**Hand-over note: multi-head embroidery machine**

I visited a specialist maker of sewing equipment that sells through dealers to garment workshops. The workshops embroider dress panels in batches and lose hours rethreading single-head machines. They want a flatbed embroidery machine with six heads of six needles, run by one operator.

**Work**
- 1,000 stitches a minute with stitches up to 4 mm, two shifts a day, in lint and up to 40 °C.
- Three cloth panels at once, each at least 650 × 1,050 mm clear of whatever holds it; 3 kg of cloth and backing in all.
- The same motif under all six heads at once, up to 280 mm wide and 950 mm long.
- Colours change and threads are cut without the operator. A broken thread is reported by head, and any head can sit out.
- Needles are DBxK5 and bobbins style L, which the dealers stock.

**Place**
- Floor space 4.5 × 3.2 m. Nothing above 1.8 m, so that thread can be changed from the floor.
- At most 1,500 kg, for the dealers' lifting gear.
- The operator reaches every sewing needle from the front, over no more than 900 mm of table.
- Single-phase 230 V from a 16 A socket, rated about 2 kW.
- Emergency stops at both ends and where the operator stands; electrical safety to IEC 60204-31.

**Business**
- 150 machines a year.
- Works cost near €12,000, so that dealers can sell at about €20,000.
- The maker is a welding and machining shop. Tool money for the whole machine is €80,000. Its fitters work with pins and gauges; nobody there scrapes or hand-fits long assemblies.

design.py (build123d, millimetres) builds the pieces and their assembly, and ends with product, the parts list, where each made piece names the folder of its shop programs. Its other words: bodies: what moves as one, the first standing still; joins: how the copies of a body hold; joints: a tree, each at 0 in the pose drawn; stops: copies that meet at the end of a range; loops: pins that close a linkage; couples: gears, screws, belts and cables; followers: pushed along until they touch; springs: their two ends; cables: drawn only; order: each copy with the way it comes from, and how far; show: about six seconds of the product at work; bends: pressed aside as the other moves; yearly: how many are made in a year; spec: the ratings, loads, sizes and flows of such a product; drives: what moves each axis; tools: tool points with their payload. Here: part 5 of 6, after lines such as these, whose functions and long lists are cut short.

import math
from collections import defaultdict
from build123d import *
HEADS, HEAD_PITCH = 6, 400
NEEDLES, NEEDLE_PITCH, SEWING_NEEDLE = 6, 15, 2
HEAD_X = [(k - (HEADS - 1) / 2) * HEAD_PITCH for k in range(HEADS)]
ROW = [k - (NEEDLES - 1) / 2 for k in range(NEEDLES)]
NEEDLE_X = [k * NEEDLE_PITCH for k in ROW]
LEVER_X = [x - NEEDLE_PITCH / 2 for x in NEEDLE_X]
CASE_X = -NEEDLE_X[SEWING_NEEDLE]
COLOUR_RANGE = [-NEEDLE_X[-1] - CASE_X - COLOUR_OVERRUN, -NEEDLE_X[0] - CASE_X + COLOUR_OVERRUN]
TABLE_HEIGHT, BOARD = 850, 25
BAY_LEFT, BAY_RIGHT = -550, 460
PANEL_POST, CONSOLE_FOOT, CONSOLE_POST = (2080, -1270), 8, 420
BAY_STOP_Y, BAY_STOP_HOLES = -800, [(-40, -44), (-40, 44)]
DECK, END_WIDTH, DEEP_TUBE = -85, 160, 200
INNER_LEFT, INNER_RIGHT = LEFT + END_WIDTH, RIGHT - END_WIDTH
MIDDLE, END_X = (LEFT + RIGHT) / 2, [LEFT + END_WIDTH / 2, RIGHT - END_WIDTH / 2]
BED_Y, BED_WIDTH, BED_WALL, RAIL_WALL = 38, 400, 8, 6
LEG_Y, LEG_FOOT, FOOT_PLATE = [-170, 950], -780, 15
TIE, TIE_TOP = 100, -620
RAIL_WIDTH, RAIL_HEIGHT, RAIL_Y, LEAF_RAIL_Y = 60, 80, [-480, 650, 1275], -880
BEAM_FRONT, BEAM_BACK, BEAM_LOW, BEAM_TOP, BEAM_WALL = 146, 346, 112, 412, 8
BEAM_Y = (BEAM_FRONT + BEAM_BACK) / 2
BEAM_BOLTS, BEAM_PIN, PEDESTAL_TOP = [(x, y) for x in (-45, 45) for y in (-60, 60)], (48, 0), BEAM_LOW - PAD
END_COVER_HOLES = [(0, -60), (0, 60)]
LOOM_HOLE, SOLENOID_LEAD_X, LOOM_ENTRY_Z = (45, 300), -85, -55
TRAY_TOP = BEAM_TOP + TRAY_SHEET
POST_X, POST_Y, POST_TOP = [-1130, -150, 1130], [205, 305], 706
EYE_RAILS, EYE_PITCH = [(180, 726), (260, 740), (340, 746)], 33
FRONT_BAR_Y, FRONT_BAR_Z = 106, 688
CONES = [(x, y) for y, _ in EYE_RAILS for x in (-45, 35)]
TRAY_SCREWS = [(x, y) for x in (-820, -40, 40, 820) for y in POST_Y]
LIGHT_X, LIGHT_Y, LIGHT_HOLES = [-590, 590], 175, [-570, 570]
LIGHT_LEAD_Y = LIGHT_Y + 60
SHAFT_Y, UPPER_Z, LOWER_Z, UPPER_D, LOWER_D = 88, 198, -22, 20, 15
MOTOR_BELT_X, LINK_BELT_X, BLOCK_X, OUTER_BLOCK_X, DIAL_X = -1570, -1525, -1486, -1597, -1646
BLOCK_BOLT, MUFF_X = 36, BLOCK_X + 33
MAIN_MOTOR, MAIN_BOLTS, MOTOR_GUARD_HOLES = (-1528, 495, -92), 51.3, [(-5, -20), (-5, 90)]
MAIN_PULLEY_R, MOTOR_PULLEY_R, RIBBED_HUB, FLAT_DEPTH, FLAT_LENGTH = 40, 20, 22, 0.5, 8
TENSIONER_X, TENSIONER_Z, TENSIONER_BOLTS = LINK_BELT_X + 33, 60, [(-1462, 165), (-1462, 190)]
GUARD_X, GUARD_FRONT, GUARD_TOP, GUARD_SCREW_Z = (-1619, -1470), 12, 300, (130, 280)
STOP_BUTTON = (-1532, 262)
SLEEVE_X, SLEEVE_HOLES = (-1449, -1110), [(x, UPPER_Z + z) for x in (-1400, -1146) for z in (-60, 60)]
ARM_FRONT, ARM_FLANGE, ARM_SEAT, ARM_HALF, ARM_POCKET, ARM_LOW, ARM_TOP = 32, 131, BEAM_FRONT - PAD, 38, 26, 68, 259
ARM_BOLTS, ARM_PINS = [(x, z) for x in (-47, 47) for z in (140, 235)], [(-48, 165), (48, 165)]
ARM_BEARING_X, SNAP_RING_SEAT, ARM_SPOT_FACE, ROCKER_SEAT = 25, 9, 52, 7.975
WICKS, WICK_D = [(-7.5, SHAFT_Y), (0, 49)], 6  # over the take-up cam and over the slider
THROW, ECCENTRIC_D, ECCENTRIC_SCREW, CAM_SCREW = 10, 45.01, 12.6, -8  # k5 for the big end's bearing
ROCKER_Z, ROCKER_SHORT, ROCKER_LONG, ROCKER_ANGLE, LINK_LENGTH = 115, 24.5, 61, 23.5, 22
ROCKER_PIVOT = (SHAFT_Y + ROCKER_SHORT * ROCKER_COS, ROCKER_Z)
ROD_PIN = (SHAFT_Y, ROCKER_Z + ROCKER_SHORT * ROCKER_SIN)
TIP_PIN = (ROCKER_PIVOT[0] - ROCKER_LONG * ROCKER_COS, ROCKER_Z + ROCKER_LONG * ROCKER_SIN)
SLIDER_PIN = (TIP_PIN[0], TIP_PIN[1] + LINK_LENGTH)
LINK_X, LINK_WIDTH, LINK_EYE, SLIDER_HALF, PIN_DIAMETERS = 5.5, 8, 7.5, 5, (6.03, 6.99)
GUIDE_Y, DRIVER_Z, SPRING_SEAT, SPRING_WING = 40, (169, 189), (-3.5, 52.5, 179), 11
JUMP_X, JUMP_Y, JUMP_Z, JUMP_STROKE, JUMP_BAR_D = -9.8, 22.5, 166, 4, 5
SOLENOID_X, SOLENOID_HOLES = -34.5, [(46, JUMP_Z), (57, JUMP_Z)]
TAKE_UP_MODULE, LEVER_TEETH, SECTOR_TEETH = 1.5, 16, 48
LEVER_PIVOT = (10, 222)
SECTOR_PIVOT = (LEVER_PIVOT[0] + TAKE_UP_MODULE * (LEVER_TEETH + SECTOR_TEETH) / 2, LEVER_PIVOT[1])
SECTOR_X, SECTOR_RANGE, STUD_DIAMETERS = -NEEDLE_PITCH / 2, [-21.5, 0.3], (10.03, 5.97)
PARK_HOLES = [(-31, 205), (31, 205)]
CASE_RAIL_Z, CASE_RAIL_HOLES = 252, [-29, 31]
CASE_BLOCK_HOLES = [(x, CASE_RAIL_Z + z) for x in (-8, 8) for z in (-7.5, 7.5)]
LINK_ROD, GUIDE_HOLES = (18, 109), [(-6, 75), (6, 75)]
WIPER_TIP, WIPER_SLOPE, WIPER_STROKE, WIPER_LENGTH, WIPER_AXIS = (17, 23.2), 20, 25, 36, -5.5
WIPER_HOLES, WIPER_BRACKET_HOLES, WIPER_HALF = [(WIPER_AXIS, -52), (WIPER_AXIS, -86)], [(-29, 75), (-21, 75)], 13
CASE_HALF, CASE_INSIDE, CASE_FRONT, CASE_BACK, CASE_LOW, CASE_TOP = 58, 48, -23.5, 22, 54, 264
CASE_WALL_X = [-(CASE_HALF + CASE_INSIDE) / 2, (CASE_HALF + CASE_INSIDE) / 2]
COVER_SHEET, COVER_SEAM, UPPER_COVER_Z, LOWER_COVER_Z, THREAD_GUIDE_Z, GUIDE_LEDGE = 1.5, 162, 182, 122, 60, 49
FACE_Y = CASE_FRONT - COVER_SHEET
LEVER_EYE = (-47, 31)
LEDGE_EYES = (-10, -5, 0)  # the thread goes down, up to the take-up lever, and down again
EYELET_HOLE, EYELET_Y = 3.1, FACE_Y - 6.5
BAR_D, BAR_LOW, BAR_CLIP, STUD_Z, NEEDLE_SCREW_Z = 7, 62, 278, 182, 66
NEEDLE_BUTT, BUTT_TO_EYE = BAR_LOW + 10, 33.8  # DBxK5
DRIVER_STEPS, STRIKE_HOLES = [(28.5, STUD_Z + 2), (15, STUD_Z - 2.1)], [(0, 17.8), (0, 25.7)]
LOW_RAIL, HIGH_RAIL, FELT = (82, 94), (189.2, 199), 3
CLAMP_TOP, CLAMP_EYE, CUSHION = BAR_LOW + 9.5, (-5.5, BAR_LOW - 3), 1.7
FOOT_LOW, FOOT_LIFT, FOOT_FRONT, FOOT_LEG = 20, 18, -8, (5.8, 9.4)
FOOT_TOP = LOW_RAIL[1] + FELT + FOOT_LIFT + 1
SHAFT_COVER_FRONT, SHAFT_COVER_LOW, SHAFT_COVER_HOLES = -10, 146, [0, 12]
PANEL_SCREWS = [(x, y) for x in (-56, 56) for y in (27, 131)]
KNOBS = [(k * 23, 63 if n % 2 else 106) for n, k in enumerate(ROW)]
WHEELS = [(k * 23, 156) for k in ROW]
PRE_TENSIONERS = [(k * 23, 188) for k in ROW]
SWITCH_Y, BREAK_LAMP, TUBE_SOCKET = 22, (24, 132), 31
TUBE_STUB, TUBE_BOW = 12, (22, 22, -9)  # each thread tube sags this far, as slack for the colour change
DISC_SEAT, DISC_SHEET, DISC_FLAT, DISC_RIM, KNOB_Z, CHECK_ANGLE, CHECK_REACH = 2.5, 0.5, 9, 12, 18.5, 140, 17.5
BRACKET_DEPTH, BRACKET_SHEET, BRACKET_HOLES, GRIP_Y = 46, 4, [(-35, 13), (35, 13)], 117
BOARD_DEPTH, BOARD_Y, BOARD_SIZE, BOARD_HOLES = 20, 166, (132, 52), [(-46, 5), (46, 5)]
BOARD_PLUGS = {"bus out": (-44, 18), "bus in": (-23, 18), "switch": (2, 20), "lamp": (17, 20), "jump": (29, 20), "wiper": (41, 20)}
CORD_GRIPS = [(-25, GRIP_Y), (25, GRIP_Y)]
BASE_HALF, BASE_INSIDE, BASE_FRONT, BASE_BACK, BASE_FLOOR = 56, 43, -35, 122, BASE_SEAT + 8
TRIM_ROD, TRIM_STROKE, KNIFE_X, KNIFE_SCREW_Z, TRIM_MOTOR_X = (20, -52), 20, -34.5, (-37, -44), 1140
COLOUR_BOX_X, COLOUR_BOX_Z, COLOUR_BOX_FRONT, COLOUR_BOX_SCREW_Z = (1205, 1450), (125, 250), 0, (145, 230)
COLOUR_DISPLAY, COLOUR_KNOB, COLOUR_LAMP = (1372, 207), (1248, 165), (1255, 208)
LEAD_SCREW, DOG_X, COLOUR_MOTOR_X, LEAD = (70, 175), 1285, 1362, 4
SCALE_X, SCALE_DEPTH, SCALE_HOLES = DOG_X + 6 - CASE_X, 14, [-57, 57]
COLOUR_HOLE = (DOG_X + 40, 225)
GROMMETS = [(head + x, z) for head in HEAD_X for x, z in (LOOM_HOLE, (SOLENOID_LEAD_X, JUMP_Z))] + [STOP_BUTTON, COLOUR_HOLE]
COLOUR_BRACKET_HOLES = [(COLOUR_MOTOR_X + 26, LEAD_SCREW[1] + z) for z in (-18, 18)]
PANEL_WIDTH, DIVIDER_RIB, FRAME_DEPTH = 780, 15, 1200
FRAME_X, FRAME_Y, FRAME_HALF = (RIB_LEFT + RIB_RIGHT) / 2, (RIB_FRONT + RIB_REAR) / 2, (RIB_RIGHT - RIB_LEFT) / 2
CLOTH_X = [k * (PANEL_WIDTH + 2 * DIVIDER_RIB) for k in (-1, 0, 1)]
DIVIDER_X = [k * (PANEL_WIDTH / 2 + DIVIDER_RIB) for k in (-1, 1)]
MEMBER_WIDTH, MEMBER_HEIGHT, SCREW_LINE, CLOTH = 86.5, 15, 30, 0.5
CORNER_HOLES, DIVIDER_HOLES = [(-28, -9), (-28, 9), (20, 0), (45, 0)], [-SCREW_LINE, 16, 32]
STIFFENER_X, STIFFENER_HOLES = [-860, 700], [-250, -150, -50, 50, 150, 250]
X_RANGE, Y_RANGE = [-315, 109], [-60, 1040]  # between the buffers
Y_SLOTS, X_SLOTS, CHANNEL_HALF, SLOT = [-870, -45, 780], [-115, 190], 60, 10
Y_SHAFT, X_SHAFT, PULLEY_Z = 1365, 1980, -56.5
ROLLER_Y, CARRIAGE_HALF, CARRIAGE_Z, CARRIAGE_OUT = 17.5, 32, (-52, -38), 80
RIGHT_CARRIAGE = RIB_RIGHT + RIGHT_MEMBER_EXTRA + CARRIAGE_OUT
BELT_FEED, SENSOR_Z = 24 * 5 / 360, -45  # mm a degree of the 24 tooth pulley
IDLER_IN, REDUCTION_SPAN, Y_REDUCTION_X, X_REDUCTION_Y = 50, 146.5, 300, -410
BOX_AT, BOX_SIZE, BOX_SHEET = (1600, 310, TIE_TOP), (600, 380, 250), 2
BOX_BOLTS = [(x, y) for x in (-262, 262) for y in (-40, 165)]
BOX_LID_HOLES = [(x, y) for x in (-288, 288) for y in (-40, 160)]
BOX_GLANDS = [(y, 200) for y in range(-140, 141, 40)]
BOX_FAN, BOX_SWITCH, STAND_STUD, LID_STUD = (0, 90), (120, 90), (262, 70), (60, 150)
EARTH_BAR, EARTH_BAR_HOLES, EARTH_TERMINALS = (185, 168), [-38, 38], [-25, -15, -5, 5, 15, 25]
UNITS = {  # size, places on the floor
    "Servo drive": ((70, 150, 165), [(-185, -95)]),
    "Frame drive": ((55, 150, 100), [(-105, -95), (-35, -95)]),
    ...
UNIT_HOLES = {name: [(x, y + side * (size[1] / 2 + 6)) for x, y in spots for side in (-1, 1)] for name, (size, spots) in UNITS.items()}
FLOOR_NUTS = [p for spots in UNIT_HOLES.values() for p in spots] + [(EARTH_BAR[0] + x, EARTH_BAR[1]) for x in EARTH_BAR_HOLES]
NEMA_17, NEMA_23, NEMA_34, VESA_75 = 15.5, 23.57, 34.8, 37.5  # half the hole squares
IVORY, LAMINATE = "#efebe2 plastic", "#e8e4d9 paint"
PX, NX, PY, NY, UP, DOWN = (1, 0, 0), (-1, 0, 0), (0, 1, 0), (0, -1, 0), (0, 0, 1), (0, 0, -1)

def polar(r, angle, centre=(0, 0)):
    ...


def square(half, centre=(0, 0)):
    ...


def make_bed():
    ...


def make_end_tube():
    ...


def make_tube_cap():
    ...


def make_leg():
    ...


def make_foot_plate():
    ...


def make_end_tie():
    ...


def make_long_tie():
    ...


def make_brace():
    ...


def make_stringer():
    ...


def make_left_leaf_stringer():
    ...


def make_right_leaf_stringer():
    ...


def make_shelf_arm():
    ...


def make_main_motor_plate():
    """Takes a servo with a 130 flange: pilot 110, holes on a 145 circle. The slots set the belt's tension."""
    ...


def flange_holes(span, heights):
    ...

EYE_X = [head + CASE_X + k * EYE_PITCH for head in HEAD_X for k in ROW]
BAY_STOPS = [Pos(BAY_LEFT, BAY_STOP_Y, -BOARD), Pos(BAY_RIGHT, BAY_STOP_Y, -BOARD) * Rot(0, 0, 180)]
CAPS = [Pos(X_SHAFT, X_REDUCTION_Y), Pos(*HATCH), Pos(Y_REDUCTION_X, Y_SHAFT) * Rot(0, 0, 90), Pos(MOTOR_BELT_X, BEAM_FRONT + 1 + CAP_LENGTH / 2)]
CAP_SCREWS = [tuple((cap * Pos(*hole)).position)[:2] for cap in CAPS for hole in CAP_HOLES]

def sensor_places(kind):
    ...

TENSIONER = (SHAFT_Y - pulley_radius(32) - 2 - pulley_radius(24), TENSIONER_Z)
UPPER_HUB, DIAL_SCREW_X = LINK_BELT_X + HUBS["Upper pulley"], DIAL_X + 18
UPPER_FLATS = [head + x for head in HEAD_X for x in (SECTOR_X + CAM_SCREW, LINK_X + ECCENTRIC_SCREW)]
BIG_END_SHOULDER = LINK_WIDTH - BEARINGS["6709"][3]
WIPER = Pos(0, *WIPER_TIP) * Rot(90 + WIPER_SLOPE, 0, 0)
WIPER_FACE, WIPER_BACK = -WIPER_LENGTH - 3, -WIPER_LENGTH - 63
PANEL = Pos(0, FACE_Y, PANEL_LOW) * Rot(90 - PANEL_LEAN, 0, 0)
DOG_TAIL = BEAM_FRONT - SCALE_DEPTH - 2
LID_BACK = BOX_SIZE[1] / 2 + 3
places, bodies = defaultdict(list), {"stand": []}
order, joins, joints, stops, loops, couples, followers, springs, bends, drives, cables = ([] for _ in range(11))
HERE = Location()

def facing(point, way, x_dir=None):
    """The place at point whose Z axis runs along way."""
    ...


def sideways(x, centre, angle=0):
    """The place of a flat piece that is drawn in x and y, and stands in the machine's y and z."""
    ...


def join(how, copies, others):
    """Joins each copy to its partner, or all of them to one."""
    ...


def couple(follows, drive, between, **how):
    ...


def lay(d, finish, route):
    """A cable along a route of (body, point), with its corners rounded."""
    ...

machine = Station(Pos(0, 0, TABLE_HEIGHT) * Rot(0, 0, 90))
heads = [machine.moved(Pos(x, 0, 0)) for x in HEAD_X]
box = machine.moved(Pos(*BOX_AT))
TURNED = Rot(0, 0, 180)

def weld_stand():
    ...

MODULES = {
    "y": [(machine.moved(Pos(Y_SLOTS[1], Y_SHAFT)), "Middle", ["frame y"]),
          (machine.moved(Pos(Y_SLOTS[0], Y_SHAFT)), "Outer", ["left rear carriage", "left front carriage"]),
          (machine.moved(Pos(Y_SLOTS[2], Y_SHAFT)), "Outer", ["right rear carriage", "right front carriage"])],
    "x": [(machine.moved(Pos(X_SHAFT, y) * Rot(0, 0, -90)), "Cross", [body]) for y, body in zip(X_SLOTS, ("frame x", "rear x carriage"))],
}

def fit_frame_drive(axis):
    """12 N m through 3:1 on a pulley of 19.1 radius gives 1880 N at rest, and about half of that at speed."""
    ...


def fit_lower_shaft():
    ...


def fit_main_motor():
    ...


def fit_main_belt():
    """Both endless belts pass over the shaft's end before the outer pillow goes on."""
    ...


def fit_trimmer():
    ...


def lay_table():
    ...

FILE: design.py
def fit_frame():
    at, half = machine.moved(Pos(FRAME_X, FRAME_Y), "border frame"), FRAME_DEPTH / 2
    bench = at.aside("border frame", UP, 30)
    front = bench.put("Front member", Pos(0, -half, 0) * TURNED, UP)
    for x, way in zip(STIFFENER_X, (NX, PX)):
        bench.put("Frame stiffener", Pos(x, -half - SCREW_LINE - 6), way, 1000)
    bench.screws("Button screw", 4, 10, [(x + dx, -half - SCREW_LINE - 6, MEMBER_HEIGHT) for x in STIFFENER_X for dx in STIFFENER_HOLES], UP)
    left, right = bench.put("Left member", Pos(-FRAME_HALF, 0, 0) * TURNED, UP), bench.put("Right member", Pos(FRAME_HALF, 0, 0), UP)
    rear = bench.put("Rear member", Pos(0, half, 0), UP)
    ribs = [left, *bench.put("Divider", [Pos(x, 0, 0) for x in DIVIDER_X], UP), right]
    corners = [turn * Pos(-FRAME_HALF, side * (half + SCREW_LINE), MEMBER_HEIGHT) for turn in (HERE, TURNED) for side in (-1, 1)]
    ends = [turn * Pos(x, -half, MEMBER_HEIGHT) for turn in (HERE, TURNED) for x in DIVIDER_X]
    cloths = [at.copy(name, Pos(x, 0, 0)) for name, x in zip(("Brown cloth", "Turquoise cloth", "Navy cloth"), CLOTH_X)]
    bench.step(cloths, UP, 30)
    for plate, spots, screws in (("Corner plate", corners, CORNER_HOLES), ("Divider plate", ends, [(0, y) for y in DIVIDER_HOLES])):
        bench.put(plate, spots, UP)
        bench.screws("Button screw", 4, 8, [tuple((spot * Pos(*p, 2)).position) for spot in spots for p in screws], UP)
    for k, x in enumerate(CLOTH_X):
        for angle, rib in ((0, ribs[k + 1]), (90, rear), (180, ribs[k]), (270, front)):
            spots = [(half, y) for y in (-190, 190)] if angle % 180 else [(PANEL_WIDTH / 2, y) for y in (-395, 0, 395)]
            clips = at.put("Cloth clip", [Pos(x, 0, 0) * Rot(0, 0, angle) * Pos(*p) for p in spots], UP, 15)
            join("snap", clips, rib)
    at.joint("border frame", "slide", "frame y", (0, half + CARRIAGE_OUT, 5), PX, X_RANGE, lifts_off=True)
    machine.loop(["border frame", "frame x"], (RIGHT_CARRIAGE - ROLLER_Y, X_SLOTS[0], 5), UP, slot=PY)


def fit_beam():
    bench = machine.aside("beam", UP)
    beam = bench.put("Beam", HERE, UP)
    join("weld", bench.put("Arm pad", [facing((x, BEAM_FRONT, 0), NY, PX) for x in HEAD_X], NY), beam)
    join("weld", bench.put("Pillow pad", facing((BLOCK_X, BEAM_FRONT, UPPER_Z), NY, PX), NY), beam)
    join("weld", bench.put("Beam foot", [facing((x, BEAM_Y, BEAM_LOW), DOWN) for x in END_X], DOWN), beam)
    join("snap", machine.put("Grommet", [facing((x, BEAM_FRONT, z), NY) for x, z in GROMMETS], NY, 15), beam)
    for point, way, wall in (((0, LIGHT_LEAD_Y, BEAM_LOW), DOWN, beam), ((END_X[1], BEAM_Y, BEAM_LOW + BEAM_WALL), UP, beam), ((END_X[1], BEAM_BACK, LOOM_ENTRY_Z), PY, "Pedestal-2")):
        join("snap", machine.put("Grommet", facing(point, way), way, 15), wall)
    machine.screws("Cap screw", 12, 30, [(end + x, BEAM_Y + y, BEAM_LOW + BEAM_WALL) for end in END_X for x, y in BEAM_BOLTS], UP)
    pins = [Pos(end, BEAM_Y, PEDESTAL_TOP - FOOT_PLATE) * Pos(*BEAM_PIN) for end in END_X]  # reamed together once the beam is lined up with the bed's pins
    join("press", machine.put("Beam pin", pins, UP, 330), ["Pedestal plate-1", "Pedestal plate-2"])
    machine.put("End cover", [Pos(x, BEAM_Y) * turn for x, turn in zip(END_X, (TURNED, HERE))], UP, 420)
    machine.screws("Button screw", 4, 8, [(end + x, BEAM_Y + y, BEAM_TOP + 1.5) for end in END_X for x, y in END_COVER_HOLES], UP)
    machine.put("Light", [Pos(x, LIGHT_Y, BEAM_LOW) for x in LIGHT_X], NY)
    machine.screws("Button screw", 4, 8, [(x + dx, LIGHT_Y, BEAM_LOW - 2) for x in LIGHT_X for dx in LIGHT_HOLES], DOWN)


def fit_arm(n, at):
    """Gives the bearings' inner rings, which wait for the upper shaft."""
    rod, rocker, link, slider, driver, jump, sector = (f"{name} {n}" for name in ("rod", "rocker", "link", "slider", "driver", "jump", "sector"))
    eccentric = (SHAFT_Y, UPPER_Z + THROW)
    join("press", at.put("Locating pin", [facing((x, BEAM_FRONT + BEAM_WALL, z), NY) for x, z in ARM_PINS], NY, 20), f"Arm pad-{n}")
    arm = at.put("Arm", HERE, NY)
    at.screws("Cap screw", 8, 25, [(x, ARM_FLANGE, z) for x, z in ARM_BOLTS], NY)
    join("press", at.put("Arm wick", [Pos(*p, ARM_TOP - 16) for p in WICKS], UP, 20), arm)
    rings = [at.bearing("6004 NR", (ARM_BEARING_X * way[0], SHAFT_Y, UPPER_Z), way, arm, "upper shaft") for way in (NX, PX)]

    bench = at.aside(f"take-up drive {n}", NY, 110)
    fork = bench.put("Take-up sector", sideways(SECTOR_X, SECTOR_PIVOT), NX, body=sector)
    cam = bench.put("Take-up cam", sideways(SECTOR_X, (SHAFT_Y, UPPER_Z)), NX, 20, "upper shaft")
    join("press", at.put("Sector stud", sideways(SECTOR_X, SECTOR_PIVOT), NX, 40), arm)
    at.put("E-clip", sideways(SECTOR_X + 2.1, SECTOR_PIVOT), NY, 40)

    bench = at.aside(f"needle drive {n}", NY, 110)
    lever = bench.put("Rocker", sideways(SLIDER_HALF, ROCKER_PIVOT, -ROCKER_ANGLE), PX, body=rocker)
    join("press", bench.put("Rocker bush", sideways(SLIDER_HALF - LINK_WIDTH, ROCKER_PIVOT), PX, 20, rocker), lever)  # its bore is sized after pressing
    strap = bench.put("Eccentric rod", sideways(LINK_X, eccentric), PX, 20, rod)
    join("press", bench.put("Link bush", sideways(LINK_X, ROD_PIN), PX, 20, rod), strap)
    big_end = bench.moved(body=rod).bearing("6709", (LINK_X + BIG_END_SHOULDER, *eccentric), PX, strap, "upper shaft")
    coupler = bench.put("Drive link", sideways(LINK_X, TIP_PIN), PX, 20, link)
    join("press", bench.put("Link bush", [sideways(LINK_X, p) for p in (TIP_PIN, SLIDER_PIN)], PX, 20, link), coupler)
    join("press", bench.put("Link pin", [sideways(SLIDER_HALF, p) for p in (ROD_PIN, TIP_PIN)], PX, 20, rocker), lever)
    shoe = bench.put("Slider", HERE, NX, 20, slider)
    join("press", bench.put("Link pin", sideways(SLIDER_HALF, SLIDER_PIN), PX, 20, slider), shoe)
    join("press", bench.put("Eccentric", sideways(LINK_X, eccentric), PX, 20, "upper shaft"), big_end)
    at.spring(bench.put("Driver spring", facing(SPRING_SEAT, PX), PX, 20, slider), slider, SPRING_SEAT, driver, (SPRING_WING, *SPRING_SEAT[1:]))
    bench.put("Driver", HERE, NY, 30, driver)
    join("press", at.put("Rocker shaft", sideways(-35, ROCKER_PIVOT), NX, 80), arm)
    at.put("Guide shaft", Pos(0, GUIDE_Y, 0), UP, 200)
    at.screws("Set screw", 4, 4, [(0, GUIDE_Y - BAR_D / 2 - 4, GUIDE_HOLES[0][1])], NY)

    bench = at.aside(f"jump solenoid {n}", [(-5.5, 0, 0), (0, -60, 0)])
    solenoid = [at.copy("Jump solenoid", Pos(SOLENOID_X, 0, 0)), at.copy("Jump plunger", facing((SOLENOID_X, JUMP_Y, JUMP_Z), PX), jump)]
    bench.step(solenoid, NX, 40)
    join("press", bar := bench.put("Jump bar", Pos(JUMP_X, JUMP_Y, JUMP_Z), PX, 10, jump), solenoid[1])
    at.screws("Cap screw", 3, 8, [(SOLENOID_X - 2, *p) for p in SOLENOID_HOLES], NX)

    middle = LINK_X + LINK_WIDTH / 2
    at.joint(rod, "hinge", "upper shaft", (middle, *eccentric), PX)
    at.joint(rocker, "hinge", "stand", (1, *ROCKER_PIVOT), PX)
    at.loop([rod, rocker], (middle, *ROD_PIN), PX)
    at.joint(link, "hinge", rocker, (middle, *TIP_PIN), PX)
    at.joint(slider, "slide", "stand", (0, GUIDE_Y, SLIDER_PIN[1]), UP, [-50, 0])
    at.loop([link, slider], (middle, *SLIDER_PIN), PX)
    at.joint(sector, "hinge", "stand", (SECTOR_X, *SECTOR_PIVOT), PX, SECTOR_RANGE)
    followers.append({"joint": sector, "between": [fork, cam], "pushed": True})
    at.joint(driver, "hinge", slider, (0, GUIDE_Y, SPRING_SEAT[2]), UP, [0, 17])
    at.joint(jump, "slide", "stand", (SOLENOID_X - 20, JUMP_Y, JUMP_Z), PX, [0, JUMP_STROKE])
    stops.extend({"joint": jump, "at": end, "between": solenoid[::-1]} for end in (0, JUMP_STROKE))
    followers.append({"joint": driver, "between": [f"Strike plate-{n}", bar], "toward": -1})
    drives.append({"joint": jump, "by": solenoid, "rated": 10, "peak": 10, "speed": 300})
    return rings


def fit_upper_shaft():
    line = machine.moved(Pos(0, SHAFT_Y, UPPER_Z) * Rot(90, 0, 0), "upper shaft")
    line.joint("upper shaft", "hinge", "stand", (0, 0, 0), NX)
    rings = [ring for n, at in enumerate(heads, 1) for ring in fit_arm(n, at)]
    pillow = machine.put("Upper pillow", sideways(BLOCK_X, (SHAFT_Y, UPPER_Z), 90), NY)
    machine.screws("Cap screw", 8, 25, [(BLOCK_X, ARM_SEAT - 12, UPPER_Z + z) for z in (-BLOCK_BOLT, BLOCK_BOLT)], NY)
    rings.append(machine.bearing("6004", (BLOCK_X - 2, SHAFT_Y, UPPER_Z), PX, pillow, "upper shaft"))
    shaft = line.put("Upper shaft", HERE, NX, 2900)
    join("press", rings, shaft)  # a push fit on h6 bar, with retaining compound at the pillow
    line.screws("Set screw", 5, 6, [(x, 0, UPPER_D / 2 - FLAT_DEPTH + 6) for x in UPPER_FLATS], UP)
    pulley = line.put("Upper pulley", facing((LINK_BELT_X, 0, 0), PX), NX, 150)
    line.screws("Set screw", 6, 8, [(UPPER_HUB, 0, UPPER_D / 2 - FLAT_DEPTH + 8)], UP)  # each holds about 40 N m; the six heads take 8
    line.screws("Set screw", 6, 8, [(UPPER_HUB, -UPPER_D / 2 - 8, 0)], NY)
    loop = machine.put("Link belt", Pos(LINK_BELT_X, 0, 0), "wound")
    fit_main_belt()
    machine.put("Table cap", CAPS, [(0, 0, 20), (0, 220, 0)])
    machine.screws("Tapping screw", 4.8, 22, [(*p, 1.5) for p in CAP_SCREWS], UP)
    machine.put("Guard back", HERE, PY, 220)
    machine.put("Tensioner bracket", HERE, PY, 340)
    machine.screws("Cap screw", 6, 12, [(*p, BEAM_LOW - 5) for p in TENSIONER_BOLTS], DOWN)
    _, idler = machine.unit("Idler stud", "Idler", facing((LINK_BELT_X, *TENSIONER), NX), "link idler", NX, 20)
    machine.put("Nut M10", facing((TENSIONER_X + 5, *TENSIONER), PX), PX, 14)
    couple("upper shaft", "main shaft", [pulley, "Lower pulley-1"], belt=loop)
    machine.joint("link idler", "hinge", "stand", (LINK_BELT_X, *TENSIONER), NX)
    couple("link idler", "upper shaft", [idler, pulley], belt=loop, crossed=True)  # it runs on the belt's back, which turns it as a crossed belt would
    guard = machine.put("Belt guard", HERE, NY, 130)
    machine.screws("Button screw", 4, 10, [(x, BEAM_FRONT - 1.5, z) for x, z in flange_holes(GUARD_X, [TENSIONER_Z])], NY)
    machine.nuts(4, [(x, BEAM_FRONT + 1.5, z) for x, z in flange_holes(GUARD_X, [TENSIONER_Z])], PY)
    machine.put("Shaft guard", HERE, NY, 80)
    machine.screws("Button screw", 4, 8, [(x, BEAM_FRONT - 1.5, z) for x, z in flange_holes(GUARD_X, GUARD_SCREW_Z) + SLEEVE_HOLES], NY)
    join("snap", machine.put("Stop button", facing((STOP_BUTTON[0], GUARD_FRONT, STOP_BUTTON[1]), NY), NY, 30), guard)  # by its ring nut
    line.put("Degree dial", facing((DIAL_X, 0, 0), NX), NX, 30)
    line.screws("Set screw", 5, 6, [(DIAL_SCREW_X, 0, UPPER_D / 2 - FLAT_DEPTH + 6)], UP)


def fit_needle(n, at, sewing):
    """One needle bar with its foot."""
    bar, foot = (f"needle bar {n}", f"presser foot {n}") if sewing else (at.body, at.body)
    shoe = at.put("Presser foot", HERE, NY, 40, foot)
    at.put("Needle clamp", HERE, [(-3.5, 0, 0), (0, -40, 0)], body=bar)
    low = at.put("Foot spring", Pos(0, 0, FOOT_TOP), NY, 40, foot)
    stud = at.put("Stud clamp", facing((0, 0, STUD_Z), PY, PX), NY, 40, bar)
    cushion, _ = at.put("Bar cushion", [Pos(0, 0, CLAMP_TOP + CUSHION / 2), Pos(0, 0, HIGH_RAIL[0] - CUSHION / 2)], [(0, -40, 0)], body=bar)
    at.put("Needle bar", HERE, UP, 220, bar)
    at.screws("Set screw", 4, 4, [(0, -BAR_D / 2 - 4, STUD_Z)], NY, bar)
    high = at.put("Bar spring", Pos(0, 0, HIGH_RAIL[1] + FELT), UP, 80)
    at.put("E-clip", Pos(0, 0, BAR_CLIP) * Rot(0, 0, 90), NY, 15, bar)
    at.put("Needle", Pos(0, 0, NEEDLE_BUTT), [(0, 0, -11), (-4, 0, 0), (0, -20, 0)], body=bar)
    at.screws("Set screw", 3, 6, [(0, -6.81, NEEDLE_SCREW_Z)], NY, bar)
    at.spring(low, foot, (0, 0, FOOT_TOP), bar, (0, 0, STUD_Z - 5.5))
    at.spring(high, at.body, (0, 0, HIGH_RAIL[1] + FELT), bar, (0, 0, BAR_CLIP))
    if sewing:
        at.joint(bar, "slide", at.body, (0, 0, LOW_RAIL[1]), UP, [-50, 0])
        at.joint(foot, "slide", at.body, (0, 0, FOOT_TOP), UP, [-FOOT_LIFT, 0])
        followers.append({"joint": bar, "between": [stud, f"Strike plate-{n}"], "toward": 1})
        followers.append({"joint": foot, "between": [shoe, cushion], "toward": -1})


def fit_wiper(n, arm):
    body, bench = f"wiper {n}", arm.aside(f"wiper {n}", NY, 100)
    at = bench.moved(WIPER)
    bench.put("Wiper bracket", HERE, NY)
    solenoid = at.unit("Wiper solenoid", "Wiper plunger", HERE, body, PX, 20)
    at.screws("Button screw", 3, 8, [(-WIPER_HALF - 2, *p) for p in WIPER_HOLES], NX)
    at.put("Wiper blade", HERE, UP, 10, body)
    at.screws("Button screw", 3, 8, [(0, WIPER_AXIS, 0.8 - WIPER_LENGTH)], UP, body)
    arm.screws("Button screw", 3, 8, [(x, ARM_FRONT - 2, z) for x, z in WIPER_BRACKET_HOLES], NY)
    at.joint(body, "slide", "stand", (0, WIPER_AXIS, WIPER_FACE - 5), UP, [0, WIPER_STROKE])
    stops.extend({"joint": body, "at": end, "between": solenoid[::-1]} for end in (0, WIPER_STROKE))
    drives.append({"joint": body, "by": solenoid, "rated": 4, "peak": 4, "speed": 400})


def take_up(head, needle):
    return f"take-up {head}{'abcdef'[needle]}"


def hang_case(n, arm):
    arm.put("Parking blade", HERE, NY, 30)
    arm.screws("Button screw", 3, 8, [(x, ARM_FRONT - 2, z) for x, z in PARK_HOLES], NY)
    arm.put("Strike plate", HERE, NY, 30, f"driver {n}")
    arm.screws("Button screw", 3, 20, [(*p, DRIVER_Z[0] + 0.05) for p in STRIKE_HOLES], DOWN, f"driver {n}")
    arm.put("Lower guide", HERE, NY, 30)
    arm.screws("Cap screw", 3, 14, [(x, 24, z) for x, z in GUIDE_HOLES], NY)
    at = arm.moved(Pos(CASE_X, 0, 0), "colour change")
    arm.step([arm.copy("Case rail", Pos(0, ARM_FRONT, CASE_RAIL_Z)), at.copy("Case block", Pos(0, ARM_FRONT, CASE_RAIL_Z))], NY, 30)
    arm.screws("Cap screw", 3, 10, [(x, ARM_FRONT - 3, CASE_RAIL_Z) for x in CASE_RAIL_HOLES], NY)
    fit_wiper(n, arm)
    bench = at.aside(f"needle case {n}", NY)
    case = bench.put("Needle case", HERE, NY)
    join("glue", bench.put("Oil felt", [Pos(0, 0, top) for _, top in (LOW_RAIL, HIGH_RAIL)], NY, 40), case)
    holder = bench.put("Tail holder", HERE, PY, 20)
    bench.screws("Button screw", 3, 8, [(x, 10, THREAD_GUIDE_Z) for x in CASE_WALL_X], PY)
    join("glue", bench.put("Hook tape", WIPER, DOWN, 10), holder)
    at.screws("Cap screw", 3, 10, [(x, 15, z) for x, z in CASE_BLOCK_HOLES], NY)
    for k, x in enumerate(LEVER_X):  # the sector's teeth move whichever lever stands before them
        body = take_up(n, k)
        lever = at.put("Take-up lever", sideways(x, LEVER_PIVOT), NY, body=body)
        join("glue", at.put("Eyelet", sideways(x, LEVER_PIVOT) * Pos(*LEVER_EYE, 1.4), PX, 5, body), lever)
        at.joint(body, "hinge", at.body, (x, *LEVER_PIVOT), PX, [-angle * SECTOR_TEETH / LEVER_TEETH for angle in SECTOR_RANGE[::-1]])
        followers.append({"joint": body, "between": [lever, f"Take-up sector-{n}"], "pushed": True})
    at.put("Lever shaft", Pos(0, *LEVER_PIVOT), PX, 120)
    at.screws("Set screw", 4, 4, [(CASE_WALL_X[1], LEVER_PIVOT[0] - 7, LEVER_PIVOT[1])], NY)
    for k in reversed(range(NEEDLES)):
        fit_needle(n, at.moved(Pos(NEEDLE_X[k], 0, 0)), k == SEWING_NEEDLE)


def fit_colour_change():
    slide, (y, z) = machine.moved(body="colour change"), LEAD_SCREW
    machine.joint("colour change", "slide", "stand", (0, ARM_FRONT - 4, CASE_RAIL_Z), PX, COLOUR_RANGE)
    for n, at in enumerate(heads, 1):
        hang_case(n, at)
    slide.put("Link rod", Pos(0, *LINK_ROD), PX, 2500)
    machine.put("Position sensor", facing((SCALE_X, BEAM_FRONT, z), NY, PX), NY, 30)
    machine.screws("Button screw", 4, 8, [(SCALE_X + x, BEAM_FRONT - 2, z) for x in SCALE_HOLES], NY)
    bench = slide.aside("colour dog", PX, 30)
    dog = bench.put("Colour dog", Pos(DOG_X, 0, 0), PX)
    join("glue", bench.put("Position magnet", facing((DOG_X + 6, DOG_TAIL - 3, z), PY), PY, 10), dog)
    slide.screws("Set screw", 4, 4, [(x, LINK_ROD[0] - 9, LINK_ROD[1]) for x in [head + CASE_X + CASE_WALL_X[1] for head in HEAD_X] + [DOG_X + 6]], NY)
    nut = slide.put("Colour nut", facing((DOG_X, y, z), PX), NX, 20)
    slide.screws("Cap screw", 3, 10, [(DOG_X - 3.5, y, z + dz) for dz in (-8, 8)], NX)
    machine.put("Colour bracket", HERE, NY)
    machine.screws("Cap screw", 6, 16, [(x, BEAM_FRONT - 6, height) for x, height in COLOUR_BRACKET_HOLES], NY)
    motor = machine.unit("Colour motor", "Colour screw", facing((COLOUR_MOTOR_X, y, z), NX), "colour screw", PX, 150)
    machine.screws("Cap screw", 4, 10, [(COLOUR_MOTOR_X + 5, *p) for p in square(NEMA_23, LEAD_SCREW)], PX)
    machine.joint("colour screw", "hinge", "stand", (COLOUR_MOTOR_X, y, z), PX)
    couple("colour screw", "colour change", [motor[1], nut], ratio=-360 / LEAD, unit=True)
    stops.extend({"joint": "colour change", "at": end, "between": ["Needle case-1", "Lower guide-1"]} for end in COLOUR_RANGE)
    drives.append({"joint": "colour change", "by": motor, "rated": 300, "peak": 600, "speed": 60})
    bench = machine.aside("colour box", UP, 130)
    cover = bench.put("Colour box", HERE, UP)
    machine.screws("Button screw", 4, 8, [(x, BEAM_FRONT - 1.5, height) for x, height in flange_holes(COLOUR_BOX_X, COLOUR_BOX_SCREW_Z)], NY)
    for name, (x, height) in (("Needle display", COLOUR_DISPLAY), ("Needle selector", COLOUR_KNOB), ("Position lamp", COLOUR_LAMP)):
        join("snap", bench.put(name, facing((x, COLOUR_BOX_FRONT, height), NY, PX), NY, 30), cover)  # selector and lamp by their ring nuts
    join("press", bench.put("Contact block", facing((COLOUR_KNOB[0], COLOUR_BOX_FRONT, COLOUR_KNOB[1]), NY, PX), PY, 20), "Needle selector-1")


def fit_tension_panel(n, case):
    at, back = case.moved(PANEL), -BRACKET_DEPTH - BRACKET_SHEET
    bench = case.aside(f"panel bracket {n}", UP, 30).moved(PANEL)
    bracket = bench.put("Panel bracket", HERE, UP)
    join("press", bench.put("Standoff", [Pos(x, BOARD_Y + y, back) for x, y in BOARD_HOLES], DOWN, 35), bracket)
    join("snap", bench.put("Cord grip", [facing((*p, back), DOWN) for p in CORD_GRIPS], DOWN, 10), bracket)
    board = bench.put("Head board", Pos(0, BOARD_Y, -BOARD_DEPTH), UP, 10)
    join("glue", bench.put("Hall switch", [Pos(x + 3, y, 1.6 - BOARD_DEPTH) for x, y in WHEELS], UP, 5), board)  # soldered, under the wall of each ring magnet
    bench.screws("Button screw", 3, 8, [(x, BOARD_Y + y, 1.6 - BOARD_DEPTH) for x, y in BOARD_HOLES], UP)
    case.screws("Cap screw", 4, 12, [(*p, CASE_TOP + BRACKET_SHEET) for p in BRACKET_HOLES], UP)
    bench = at.aside(f"tension panel {n}", UP, 80)
    panel = bench.put("Tension panel", HERE, UP)
    bench.screws("Pan screw", 4, 40, [(*p, -8) for p in KNOBS], DOWN)
    bench.put("Check spring", [Pos(*p) * Rot(0, 0, CHECK_ANGLE) for p in KNOBS], UP, 40)
    seam, seat = DISC_SEAT + DISC_SHEET, DISC_SEAT + 2 * DISC_SHEET
    for way in (DOWN, UP):
        bench.put("Tension disc", [facing((*p, seam), way) for p in KNOBS], UP, 40)
    for p, coil in zip(KNOBS, bench.put("Tension spring", [Pos(*p, seat) for p in KNOBS], UP, 40)):
        at.spring(coil, at.body, (*p, seat), at.body, (*p, KNOB_Z))
    bench.put("Tension knob", [Pos(*p, KNOB_Z) for p in KNOBS], UP, 30)
    wheels = bench.put("Thread wheel", [Pos(*p) for p in WHEELS], UP, 20)
    join("press", bench.put("Wheel magnet", [Pos(*p) for p in WHEELS], DOWN, 20), wheels)
    join("snap", bench.put("Pre-tensioner", [Pos(*p) for p in PRE_TENSIONERS], UP, 10), panel)
    join("snap", bench.put("Head switch", Pos(0, SWITCH_Y, 0), UP, 20), panel)
    join("snap", bench.put("Break lamp", Pos(*BREAK_LAMP), UP, 15), panel)
    at.screws("Cap screw", 4, 50, [(*p, 0) for p in PANEL_SCREWS], UP)


def close_heads():
    for x in HEAD_X[:-1]:
        at = machine.moved(Pos(x + CASE_X + HEAD_PITCH / 2, 0, 0), "colour change")
        at.put("Shaft cover", HERE, NY, 170)
        at.screws("Button screw", 3, 8, [(math.copysign(HEAD_PITCH / 2, dx) - dx, y, CASE_TOP + 1) for dx in CASE_WALL_X for y in SHAFT_COVER_HOLES], UP)
    for n, arm in enumerate(heads, 1):
        at = arm.moved(Pos(CASE_X, 0, 0), "colour change")
        _, ledge, guide = (at.put(cover, HERE, NY, 30) for cover in ("Take-up cover", "Lower cover", "Thread guide"))
        join("glue", at.put("Eyelet", [Pos(x + dx, EYELET_Y, COVER_SEAM) for x in NEEDLE_X for dx in LEDGE_EYES], UP, 5), ledge)
        join("glue", at.put("Eyelet", [Pos(x, EYELET_Y, GUIDE_LEDGE + 1) for x in NEEDLE_X], UP, 5), guide)
        at.screws("Button screw", 3, 8, [(x, y, z) for x in CASE_WALL_X for y, z in ((FACE_Y, UPPER_COVER_Z), (FACE_Y, LOWER_COVER_Z), (FACE_Y - 1, THREAD_GUIDE_Z))], NY)
        fit_tension_panel(n, at)


def fit_rack():
    bench = machine.aside("cone tray", UP)
    left, right = (bench.put(f"{side} cone tray", HERE, UP) for side in ("Left", "Right"))
    join("weld", left, right)
    spots = [Pos(head + x, y, TRAY_TOP) for head in HEAD_X for x, y in CONES]
    trays = [left if spot.position.X < 0 else right for spot in spots]
    join("weld", bench.put("Cone pin", spots, UP), trays)  # plug welds
    machine.screws("Button screw", 4, 8, [(*p, TRAY_TOP) for p in TRAY_SCREWS], UP)
    posts = [(x, y) for x in POST_X for y in POST_Y]
    machine.put("Post stud", [Pos(*p, TRAY_TOP + 14) for p in posts], UP, 30)
    machine.put("Rack post", [Pos(*p) for p in posts], UP, 30)
    for k, (spot, tray) in enumerate(zip(spots, trays)):
        head, place = divmod(k, len(CONES))
        name = "Zari reel" if place == 4 and head < 5 else CONE_ORDER[(head * 5 + place) % len(CONE_ORDER)]
        join("rests", machine.put(name, spot, UP, 70), tray)
    bench = machine.aside("rack", UP)
    arms = bench.put("Rack arm", [Pos(x, 0, 0) for x in POST_X], UP)
    front = bench.put("Front bar", Pos(0, FRONT_BAR_Y, FRONT_BAR_Z), NY)
    for bar in bench.put("Eye bar", [Pos(0, *p) for p in EYE_RAILS], UP) + [front]:
        join("weld", arms, bar)
    machine.screws("Button screw", 6, 12, [(*p, POST_TOP + 3) for p in posts], UP)
    join("snap", machine.put("Pre-tensioner", [facing((x, FRONT_BAR_Y, FRONT_BAR_Z), NY, NX) for x in EYE_X], NY, 10), front)


CONE_ORDER = [f"{colour} cone" for colour in ("Green", "Red", "Pink", "Sky", "Red", "Olive", "Red", "Blue")]
CONSOLE = Pos(*PANEL_POST) * facing((0, -20, 390), NY, PX)


def fit_electrics():
    half, bench = BOX_SIZE[0] / 2, box.aside("control box", [(0, 0, 10), (0, 500, 0)])
    shell = bench.put("Control box", HERE, UP)
    join("weld", bench.put("Control box front", HERE, NY), shell)
    nuts = [(*p, 0) for p in FLOOR_NUTS] + [(*p, BOX_SIZE[2] - BOX_SHEET) for p in BOX_LID_HOLES]
    join("press", bench.put("Clinch nut", [facing(p, DOWN) for p in nuts], DOWN, 10), shell)
    bench.put("Fan", facing((BOX_SHEET - half, *BOX_FAN), PX), PX, 30)
    bench.screws("Button screw", 4, 10, [(-half, *p) for p in square(35.75, BOX_FAN)], NX)
    for name, (_, spots) in UNITS.items():
        bench.put(name, [Pos(*p, BOX_SHEET) for p in spots], UP, 260)
        bench.screws("Button screw", 4, 6, [(*p, BOX_SHEET + 2) for p in UNIT_HOLES[name]], UP)
    bench.put("Earth bar", Pos(*EARTH_BAR, BOX_SHEET), UP, 260)
    bench.screws("Button screw", 4, 6, [(EARTH_BAR[0] + x, EARTH_BAR[1], BOX_SHEET + 2) for x in EARTH_BAR_HOLES], UP)
    join("snap", bench.put("Main switch", facing((half, *BOX_SWITCH), PX), PX), shell)  # by its ring nut
    for way in (NX, PX):
        join("snap", bench.put("Cable gland", [facing((half * way[0], *p), way) for p in BOX_GLANDS], way, 20), shell)  # by their lock nuts
    box.screws("Cap screw", 6, 12, [(*p, BOX_SHEET) for p in BOX_BOLTS], UP)
    box.put("Earth lug", Pos(*STAND_STUD, BOX_SHEET), UP, 60)
    box.screws("Button screw", 4, 10, [(*STAND_STUD, BOX_SHEET + 1)], UP)  # into the stand, which it earths
    bench, (x, z) = box.aside("control box lid", PY, 400), LID_STUD
    bench.put("Control box lid", HERE, UP)
    bench.screws("Button screw", 4, 10, [(x, LID_BACK, z)], PY)
    bench.put("Earth lug", facing((x, LID_BACK - 1.5, z), NY), NY, 20)
    bench.nuts(4, [(x, LID_BACK - 2.5, z)], NY)
    box.screws("Button screw", 4, 8, [(*p, BOX_SIZE[2] + 1.5) for p in BOX_LID_HOLES], UP)


def fit_console():
    bench, at = machine.aside("console stand", UP), machine.moved(CONSOLE)
    foot, post = (bench.put(name, Pos(*PANEL_POST), UP) for name in ("Console foot", "Console post"))
    plate = bench.put("Console plate", CONSOLE, NY)
    join("weld", [foot, plate], post)
    join("press", bench.put("Post plug", Pos(*PANEL_POST, CONSOLE_POST), UP), post)
    join("snap", bench.put("Grommet", facing((*PANEL_POST, 0), DOWN), DOWN), foot)
    machine.screws("Tapping screw", 4.8, 32, [(*p, CONSOLE_FOOT) for p in square(45, PANEL_POST)], UP)
    at.put("Console", Pos(0, 0, 2), UP)
    at.screws("Button screw", 4, 8, [(*p, 0) for p in square(VESA_75)], DOWN)
    join("snap", at.put("Console stop button", Pos(0, 145, 2), UP, 30), plate)  # by its ring nut


weld_stand()
fit_electrics()
fit_frame_drive("y")
fit_lower_shaft()
fit_main_motor()
fit_trimmer()
fit_frame_drive("x")
lay_table()
fit_frame()
fit_beam()
fit_upper_shaft()
fit_colour_change()
close_heads()
fit_rack()
fit_console()


# ---------------------------------------------------------------- cables
POWER, SIGNAL, LIVE, NEUTRAL, EARTH = "black rubber", "grey plastic", "#7a4a22 plastic", "#2a56b0 plastic", "#9bb52a plastic"
SERVO, Y_DRIVE, X_DRIVE, TRIM_DRIVE, COLOUR_DRIVE, SUPPLY, CONTROLLER, CONTACTOR, FILTER = (
    (*spot, BOX_SHEET + size[2]) for size, spots in UNITS.values() for spot in spots)
GLAND_Z, UNDER_BED, BEHIND_BED = TIE_TOP + BOX_GLANDS[0][1], DECK - DEEP_TUBE - 8, BED_Y + BED_WIDTH / 2 + 6
UNDER_RAILS, IN_BEAM = DECK - RAIL_HEIGHT - 6, BEAM_LOW + 35


def terminal(unit, x, y):
    return unit[0] + x, unit[1] + y, unit[2]


def jumper(d, finish, a, b, height):
    lay(d, finish, box.route(a, (*a[:2], height), (*b[:2], height), b))


def leaving(start, side, k, x):
    """From a terminal through gland k of the left or right wall, and on to the machine's x."""
    y, z = BOX_GLANDS[k]
    return box.route(start, (*start[:2], z + 25), (side * 245, y, z)) + machine.route((x, BOX_AT[1] + y, GLAND_Z))

def wire_control_box():
    (y, z), (switch_y, switch_z), switch_back = BOX_GLANDS[-1], BOX_SWITCH, BOX_SIZE[0] / 2 - 45
    plug = (BOX_AT[0] + 380, 800, 26 - TABLE_HEIGHT)
    machine.put("Mains plug", facing(plug, PY), PY)
    lay(10, POWER, machine.route(plug, (plug[0], BOX_AT[1] + y, plug[2]), (plug[0], BOX_AT[1] + y, GLAND_Z)) + box.route((285, y, z)))
    lid, *earths, mains = [(EARTH_BAR[0] + x, EARTH_BAR[1], BOX_SHEET + 9) for x in EARTH_TERMINALS]
    lay(3, EARTH, box.route((285, y, z), (*mains[:2], z), mains))
    x, height = LID_STUD[0], LID_STUD[1] - 14  # the lid's strap has slack for taking it off
    lay(3, EARTH, box.route(lid, (*lid[:2], 100), (lid[0] - 30, 181, 100), (-220, 181, 100), (-220, 181, 220), (x, 150, 220), (x, 150, height), (x, LID_BACK - 10.5, height)))
    for finish, side in ((LIVE, -1), (NEUTRAL, 1)):
        pole, row = switch_y + 5 * side, 12 * side
        lay(3, finish, box.route((285, y, z), (228, pole, z), (228, pole, switch_z + 5), (switch_back, pole, switch_z + 5)))
        inlet = terminal(FILTER, 18, row)
        lay(3, finish, box.route((switch_back, pole, switch_z - 5), (215, pole, switch_z - 5), (*inlet[:2], switch_z - 5), inlet))
        jumper(3, finish, terminal(FILTER, -18, row), terminal(CONTACTOR, 14, row), 115)
        jumper(3, finish, terminal(FILTER, -8 + 4 * side, row), terminal(SUPPLY, row, 65), 140)
        jumper(3, finish, terminal(CONTACTOR, -14, row), terminal(SERVO, 22, 52 + row), 195)
    earthed = (terminal(SERVO, 0, 70), terminal(FILTER, 18, 36), terminal(SUPPLY, 38, 65), (STAND_STUD[0] - 14, STAND_STUD[1], mains[2]))
    for end, earth, height in zip(earthed, earths, (185, 65, 150, 45)):
        jumper(3, EARTH, end, earth, height)
    for k, fed in enumerate(((COLOUR_DRIVE, TRIM_DRIVE), (X_DRIVE, Y_DRIVE))):  # +24 V and +48 V, through the contactor's third and fourth poles
        row, height = 10 * k - 34, 170 + 10 * k
        jumper(3, POWER, terminal(SUPPLY, -38, 20 + 12 * k), terminal(CONTACTOR, 14, row), height)
        for drive in fed:
            jumper(3, POWER, terminal(CONTACTOR, -14, row), terminal(drive, 10, 35), height)
    for k, drive in enumerate((COLOUR_DRIVE, TRIM_DRIVE, X_DRIVE, Y_DRIVE)):
        jumper(5, POWER, terminal(SUPPLY, -38, -9 - 12 * k), terminal(drive, 0, -9 - 12 * k), 150)  # 0 V
        jumper(4, SIGNAL, terminal(CONTROLLER, 90 - 30 * k, -62), terminal(drive, 0, 48), 130)
    jumper(4, SIGNAL, terminal(CONTROLLER, -95, -62), terminal(SERVO, -15, 65), 195)
    jumper(5, POWER, terminal(SUPPLY, -38, 65), terminal(CONTROLLER, 98, -45), 160)
    jumper(4, SIGNAL, terminal(CONTROLLER, 98, 32), terminal(CONTACTOR, 0, 32), 115)
    jumper(3, POWER, terminal(CONTROLLER, -100, -40), (14 - BOX_SIZE[0] / 2, BOX_FAN[0] + 25, BOX_FAN[1] + 40), 155)


def wire_stand():
    on_bed, passage = DECK + 4, BASE_FRONT - 9
    for k, (start, end) in enumerate(((terminal(TRIM_DRIVE, 0, 20), [(TRIM_MOTOR_X + 45, passage - 7, on_bed), (TRIM_MOTOR_X + 45, TRIM_ROD[0] - 21, on_bed + 20)]),
                                      (terminal(CONTROLLER, -60, -20), [(HEAD_X[-1] + 66, passage, on_bed), (HEAD_X[-1] + 66, SHAFT_Y, on_bed), (HEAD_X[-1] + 66, SHAFT_Y, LOWER_Z - 15)]))):
        x, (_, y, z) = 865 + 14 * k, end[0]
        lay(5, SIGNAL, leaving(start, -1, k, x) + machine.route((x, BEHIND_BED, UNDER_BED - 20), (x, BEHIND_BED, z), (x, y, z), *end))

    tail = Y_SLOTS[1] + CHANNEL_HALF + 14
    near, far = (Y_SHAFT + y for y in sensor_places("Middle"))
    lay(4, SIGNAL, leaving(terminal(CONTROLLER, -60, 10), -1, 2, tail + 30) + machine.route((tail + 30, BEHIND_BED, SENSOR_Z), (tail + 30, near, SENSOR_Z), (tail, near, SENSOR_Z)))
    lay(4, SIGNAL, leaving(terminal(CONTROLLER, -60, 40), -1, 3, tail + 30)
        + machine.route((tail + 30, 300, UNDER_RAILS), (tail + 30, far - 70, UNDER_RAILS), (tail + 30, far - 70, SENSOR_Z), (tail + 30, far, SENSOR_Z), (tail, far, SENSOR_Z)))
    tail = X_SLOTS[0] - CHANNEL_HALF - 14
    far, near = (X_SHAFT + y for y in sensor_places("Cross"))
    fork = machine.route((near + 60, tail - 30, UNDER_BED))
    trunk = leaving(terminal(CONTROLLER, 60, -20), 1, 2, 1945) + machine.route((1945, BEHIND_BED, UNDER_BED), (1900, tail - 30, UNDER_BED))
    for start, x in ((trunk, far), (fork, near)):
        lay(4, SIGNAL, start + machine.route((x, tail - 30, UNDER_BED), (x, tail - 30, SENSOR_Z), (x, tail, SENSOR_Z)))

    motor_z, main_back, y_back = PULLEY_Z - REDUCTION_SPAN, MAIN_MOTOR[0] + 190, Y_REDUCTION_X + 202
    for k, (d, finish) in enumerate(((8, POWER), (6, SIGNAL))):  # each motor's power lead, then its encoder's
        gap = 14 * k
        x, y = 1230 - gap, BOX_AT[1] + BOX_GLANDS[4 + k][0]
        lay(d, finish, leaving(terminal(Y_DRIVE, 0, gap), -1, 4 + k, x)
            + machine.route((x, y, UNDER_RAILS), (x, RAIL_Y[2] - gap, UNDER_RAILS), (y_back + 200, RAIL_Y[2] - gap, UNDER_RAILS), (y_back + 70, Y_SHAFT - gap, motor_z), (y_back, Y_SHAFT - gap, motor_z)))
        x, z = 1160 - gap, DECK - 130 - gap
        lay(d, finish, leaving(terminal(SERVO, 10, gap), -1, 6 + k, x)
            + machine.route((x - 200, BEHIND_BED + 12, z), (main_back + 250, BEHIND_BED + 12, z), (main_back + 80, MAIN_MOTOR[1], MAIN_MOTOR[2] - 20 - gap), (main_back, MAIN_MOTOR[1], MAIN_MOTOR[2] - 20 - gap)))
        x, y = X_SHAFT - 7 + gap, X_REDUCTION_Y + 170
        lay(d, finish, leaving(terminal(X_DRIVE, 0, gap), 1, k, x) + machine.route((x, y, UNDER_BED - 40), (x, y, motor_z - 43)))

    z, (left, right) = UNDER_RAILS - 8, (machine.moved(stop) for stop in BAY_STOPS)
    ends = [at.route((-70, y, -50), (-95, y, -50), (-95, y, z + BOARD)) for at, y in ((right, 10), (right, -10), (left, 10))]
    lay(5, SIGNAL, leaving(terminal(CONTROLLER, -30, 40), -1, 3, 700) + machine.route((700, BEHIND_BED, UNDER_BED), (700, RAIL_Y[0], UNDER_BED), (700, BAY_STOP_Y - 10, z)) + ends[0][::-1])
    lay(5, SIGNAL, ends[1] + machine.route((BAY_RIGHT + 95, RAIL_Y[0], z), (BAY_LEFT - 95, RAIL_Y[0], z)) + ends[2][::-1])

    x, console = INNER_RIGHT - 15, machine.moved(CONSOLE)
    lay(7, SIGNAL, leaving(terminal(CONTROLLER, 60, 10), 1, 3, x)
        + machine.route((x, BEHIND_BED, UNDER_BED), (x, LEAF_RAIL_Y - 70, UNDER_BED), (*PANEL_POST, UNDER_RAILS), (*PANEL_POST, 100)) + console.route((0, 70, -20), (0, 70, 2)))
    lay(4, SIGNAL, console.route((6, 75, 2), (6, 75, -45), (0, 145, -45), (0, 145, -20)))


def into_beam(start, gland, k):
    """Up the right pedestal and into the beam; the five cables lie side by side in its holes."""
    (u, v), x, y = polar(5.5, 72 * k + 20), INNER_RIGHT - 20 - 14 * k, BEAM_BACK + 60
    return leaving(start, 1, gland, x) + machine.route((x, y + u, LOOM_ENTRY_Z + v), (END_X[1] + u, y + u, LOOM_ENTRY_Z + v), (END_X[1] + u, BEAM_Y + v, LOOM_ENTRY_Z + v), (END_X[1] + u, BEAM_Y + v, IN_BEAM + 25))


def to_board(arm, plug):
    """Out of the beam, through a slack loop and a cord grip to a plug of the head board."""
    k = ["wiper", "jump", "bus out", "bus in"].index(plug)
    (x, z), (plug_x, plug_y), panel = polar(4.5, 90 * k, LOOM_HOLE), BOARD_PLUGS[plug], arm.moved(Pos(CASE_X, 0, 0) * PANEL, "colour change")
    grip = CORD_GRIPS[k < 2][0] + (2, -2, -2.6, 2.6)[k]
    return (arm.route((x, BEAM_FRONT + 45, z), (x, BEAM_FRONT - 30, z), (x + 35, BEAM_FRONT - 30, z + 60))
            + panel.route((grip, 160, -90), (grip, GRIP_Y, -85), (grip, GRIP_Y, -34), (grip, 165, -40), (plug_x, BOARD_Y + plug_y, -40), (plug_x, BOARD_Y + plug_y, -BOARD_DEPTH)))


def wire_beam():
    source = into_beam(terminal(CONTROLLER, 60, 40), 4, 0)
    for arm in heads[::-1]:
        lay(5, SIGNAL, source + arm.route((LOOM_HOLE[0] + 100, BEAM_Y, IN_BEAM)) + to_board(arm, "bus in"))
        source = to_board(arm, "bus out")[::-1] + arm.route((LOOM_HOLE[0], BEAM_Y + 20, IN_BEAM))
        starts = {"jump": arm.route((SOLENOID_X - 35, JUMP_Y + 11, JUMP_Z), (SOLENOID_X - 35, 70, JUMP_Z)),
                  "wiper": arm.moved(WIPER).route((0, WIPER_AXIS, WIPER_BACK), (0, WIPER_AXIS, WIPER_BACK - 16), (SOLENOID_LEAD_X, WIPER_AXIS, WIPER_BACK - 16))}
        for (plug, start), x in zip(starts.items(), (SOLENOID_LEAD_X + 3, SOLENOID_LEAD_X - 3)):
            lay(3, POWER, start + arm.route((x, BEAM_FRONT - 25, JUMP_Z), (x, BEAM_FRONT + 45, JUMP_Z)) + to_board(arm, plug))
        (x, y), panel = BOARD_PLUGS["switch"], arm.moved(Pos(CASE_X, 0, 0) * PANEL, "colour change")
        for side in (-2.5, 2.5):  # a pair for the contact and a pair for the lamp
            lay(3, SIGNAL, panel.route((side, SWITCH_Y, -14), (side, SWITCH_Y, -38), (x + side, 165, -38), (x + side, BOARD_Y + y, -BOARD_DEPTH)))
        x, y = BOARD_PLUGS["lamp"]
        for side in (-1, 1):
            lead = (BREAK_LAMP[0] + side, BREAK_LAMP[1])
            lay(1.2, SIGNAL, panel.route((*lead, -10), (*lead, -30), (x + side, 170, -34), (x + side, BOARD_Y + y, -BOARD_DEPTH)))
    z, ends = BEAM_LOW - 14, [x - math.copysign(558, x) for x in LIGHT_X]
    lay(5, POWER, into_beam(terminal(CONTROLLER, 85, 60), 4, 4) + machine.route((0, LIGHT_LEAD_Y, IN_BEAM), (0, LIGHT_LEAD_Y, z), (0, LIGHT_Y + 5, z), (ends[0], LIGHT_Y + 5, z)))
    lay(5, SIGNAL, machine.route(*((x, LIGHT_Y - 5, z) for x in ends)))

    (x, z), (display_x, display_z), motor_x = COLOUR_HOLE, COLOUR_DISPLAY, COLOUR_MOTOR_X + 60
    lay(6, POWER, into_beam(terminal(COLOUR_DRIVE, 0, 20), 5, 1)
        + machine.route((x + 4, BEAM_Y - 10, z), (x + 4, 100, z), (motor_x, 125, z - 10), (motor_x, 125, LEAD_SCREW[1]), (motor_x, LEAD_SCREW[0] + 28.5, LEAD_SCREW[1])))
    lay(4, SIGNAL, into_beam(terminal(CONTROLLER, 0, 60), 6, 2)
        + machine.route((x - 4, BEAM_Y + 10, z), (x - 4, 90, z), (display_x, 45, display_z + 8), (display_x, 16, display_z + 8)))
    for side in (-2, 2):
        lay(2, SIGNAL, machine.route((display_x - 30, 12, COLOUR_LAMP[1] + side), (COLOUR_LAMP[0] + 10.8, 12, COLOUR_LAMP[1] + side)))
        x, z = display_x - 20 - side, COLOUR_KNOB[1] + side
        lay(2, SIGNAL, machine.route((x, 12, display_z - 16), (x, 12, z), (COLOUR_KNOB[0] + 15, 12, z)))
    x, z = SCALE_X + 40, display_z + 8
    lay(3, SIGNAL, machine.route((x, BEAM_FRONT - 8, LEAD_SCREW[1] + 9), (x, BEAM_FRONT - 8, z - 10), (display_x - 8, 45, z), (display_x - 8, 16, z)))
    x, z = STOP_BUTTON
    lay(5, SIGNAL, into_beam(terminal(CONTROLLER, 30, 60), 6, 3) + machine.route((x, BEAM_Y + 40, IN_BEAM), (x, BEAM_Y, z), (x, GUARD_FRONT + 22, z)))


def thread_heads():
    for n, arm in enumerate(heads, 1):
        case = arm.moved(Pos(CASE_X, 0, 0), "colour change")
        panel = case.moved(PANEL)
        for k, (x, y) in zip(ROW, PRE_TENSIONERS):
            top = arm.route(*((CASE_X + k * EYE_PITCH, FRONT_BAR_Y - 5, FRONT_BAR_Z - TUBE_SOCKET - out) for out in (0, TUBE_STUB)))
            foot = panel.route(*((x, y + TUBE_SOCKET + out, 5) for out in (TUBE_STUB, 0)))
            a, b, bow = Vector(*top[-1][1]), Vector(*foot[0][1]), Vector(*arm.way(TUBE_BOW))
            sag = [(arm.body if t < 0.5 else case.body, tuple(a + (b - a) * t + bow * 4 * t * (1 - t))) for t in (0.2, 0.4, 0.6, 0.8)]
            lay(3.5, IVORY, top + sag + foot)
        k, (rail_y, rail_z), front, (down, up, _) = SEWING_NEEDLE, EYE_RAILS[0], EYELET_Y, LEDGE_EYES
        eye, x, (tube_x, tube_y) = CASE_X + ROW[k] * EYE_PITCH, NEEDLE_X[k], PRE_TENSIONERS[k]
        lay(0.4, IVORY, arm.route((*CONES[2], TRAY_TOP + 84), (eye, rail_y + 25, rail_z + 11), (eye, rail_y - 3, rail_z + 11),
                                  (eye, FRONT_BAR_Y - 7, FRONT_BAR_Z + 20), (eye, FRONT_BAR_Y - 7, FRONT_BAR_Z + 3.7)))
        discs = [(*polar(DISC_RIM + 1.5, -45 * step, KNOBS[k]), DISC_SEAT + DISC_SHEET) for step in range(5)]
        check = [(*polar(r, CHECK_ANGLE - 4, KNOBS[k]), 4) for r in (CHECK_REACH - 2, CHECK_REACH + 1.5)] + [(tube_x - 16, KNOBS[k][1], 4), (tube_x - 8, KNOBS[k - 1][1], 4)]
        lay(0.4, IVORY, panel.route((tube_x, tube_y - 8, 3), (tube_x + 6.3, WHEELS[k][1], 2.6), *discs, *check, (x + down, 0, 7))
            + case.route(*((x + dx, front, COVER_SEAM + dz) for dx, dz in ((down, 3), (down, -5), (up, -5), (up, 3))))
            + case.route((LEVER_X[k], LEVER_PIVOT[0] + LEVER_EYE[0], LEVER_PIVOT[1] + LEVER_EYE[1]), body=take_up(n, k))
            + case.route((x, front, COVER_SEAM + 3), (x, front, GUIDE_LEDGE - 4))
            + case.route((x, CLAMP_EYE[0] - 2, CLAMP_EYE[1]), (x, CLAMP_EYE[0] + 2.5, CLAMP_EYE[1]), (x, -0.6, NEEDLE_BUTT - BUTT_TO_EYE), body=f"needle bar {n}"))


wire_control_box()
wire_stand()
wire_beam()
thread_heads()


def copies(name, shape):
    return [place * shape for place in places[name]]


if __name__ == "__main__":
    assembly = Compound(children=[
        *copies("Bed", make_bed()),  # Bed
        *copies("End tube", make_end_tube()),  # End tube
        *copies("Leg", make_leg()),  # Leg
        *copies("Tube cap", make_tube_cap()),  # Tube cap
        *copies("End tie", make_end_tie()),  # End tie
        *copies("Long tie", make_long_tie()),  # Long tie
        *copies("Brace", make_brace()),  # Brace
        *copies("Foot plate", make_foot_plate()),  # Foot plate
        *copies("Stringer", make_stringer()),  # Stringer
        *copies("Left leaf stringer", make_left_leaf_stringer()),  # Left leaf stringer
        *copies("Right leaf stringer", make_right_leaf_stringer()),  # Right leaf stringer
        *copies("Shelf arm", make_shelf_arm()),  # Shelf arm
        *copies("Main motor plate", make_main_motor_plate()),  # Main motor plate
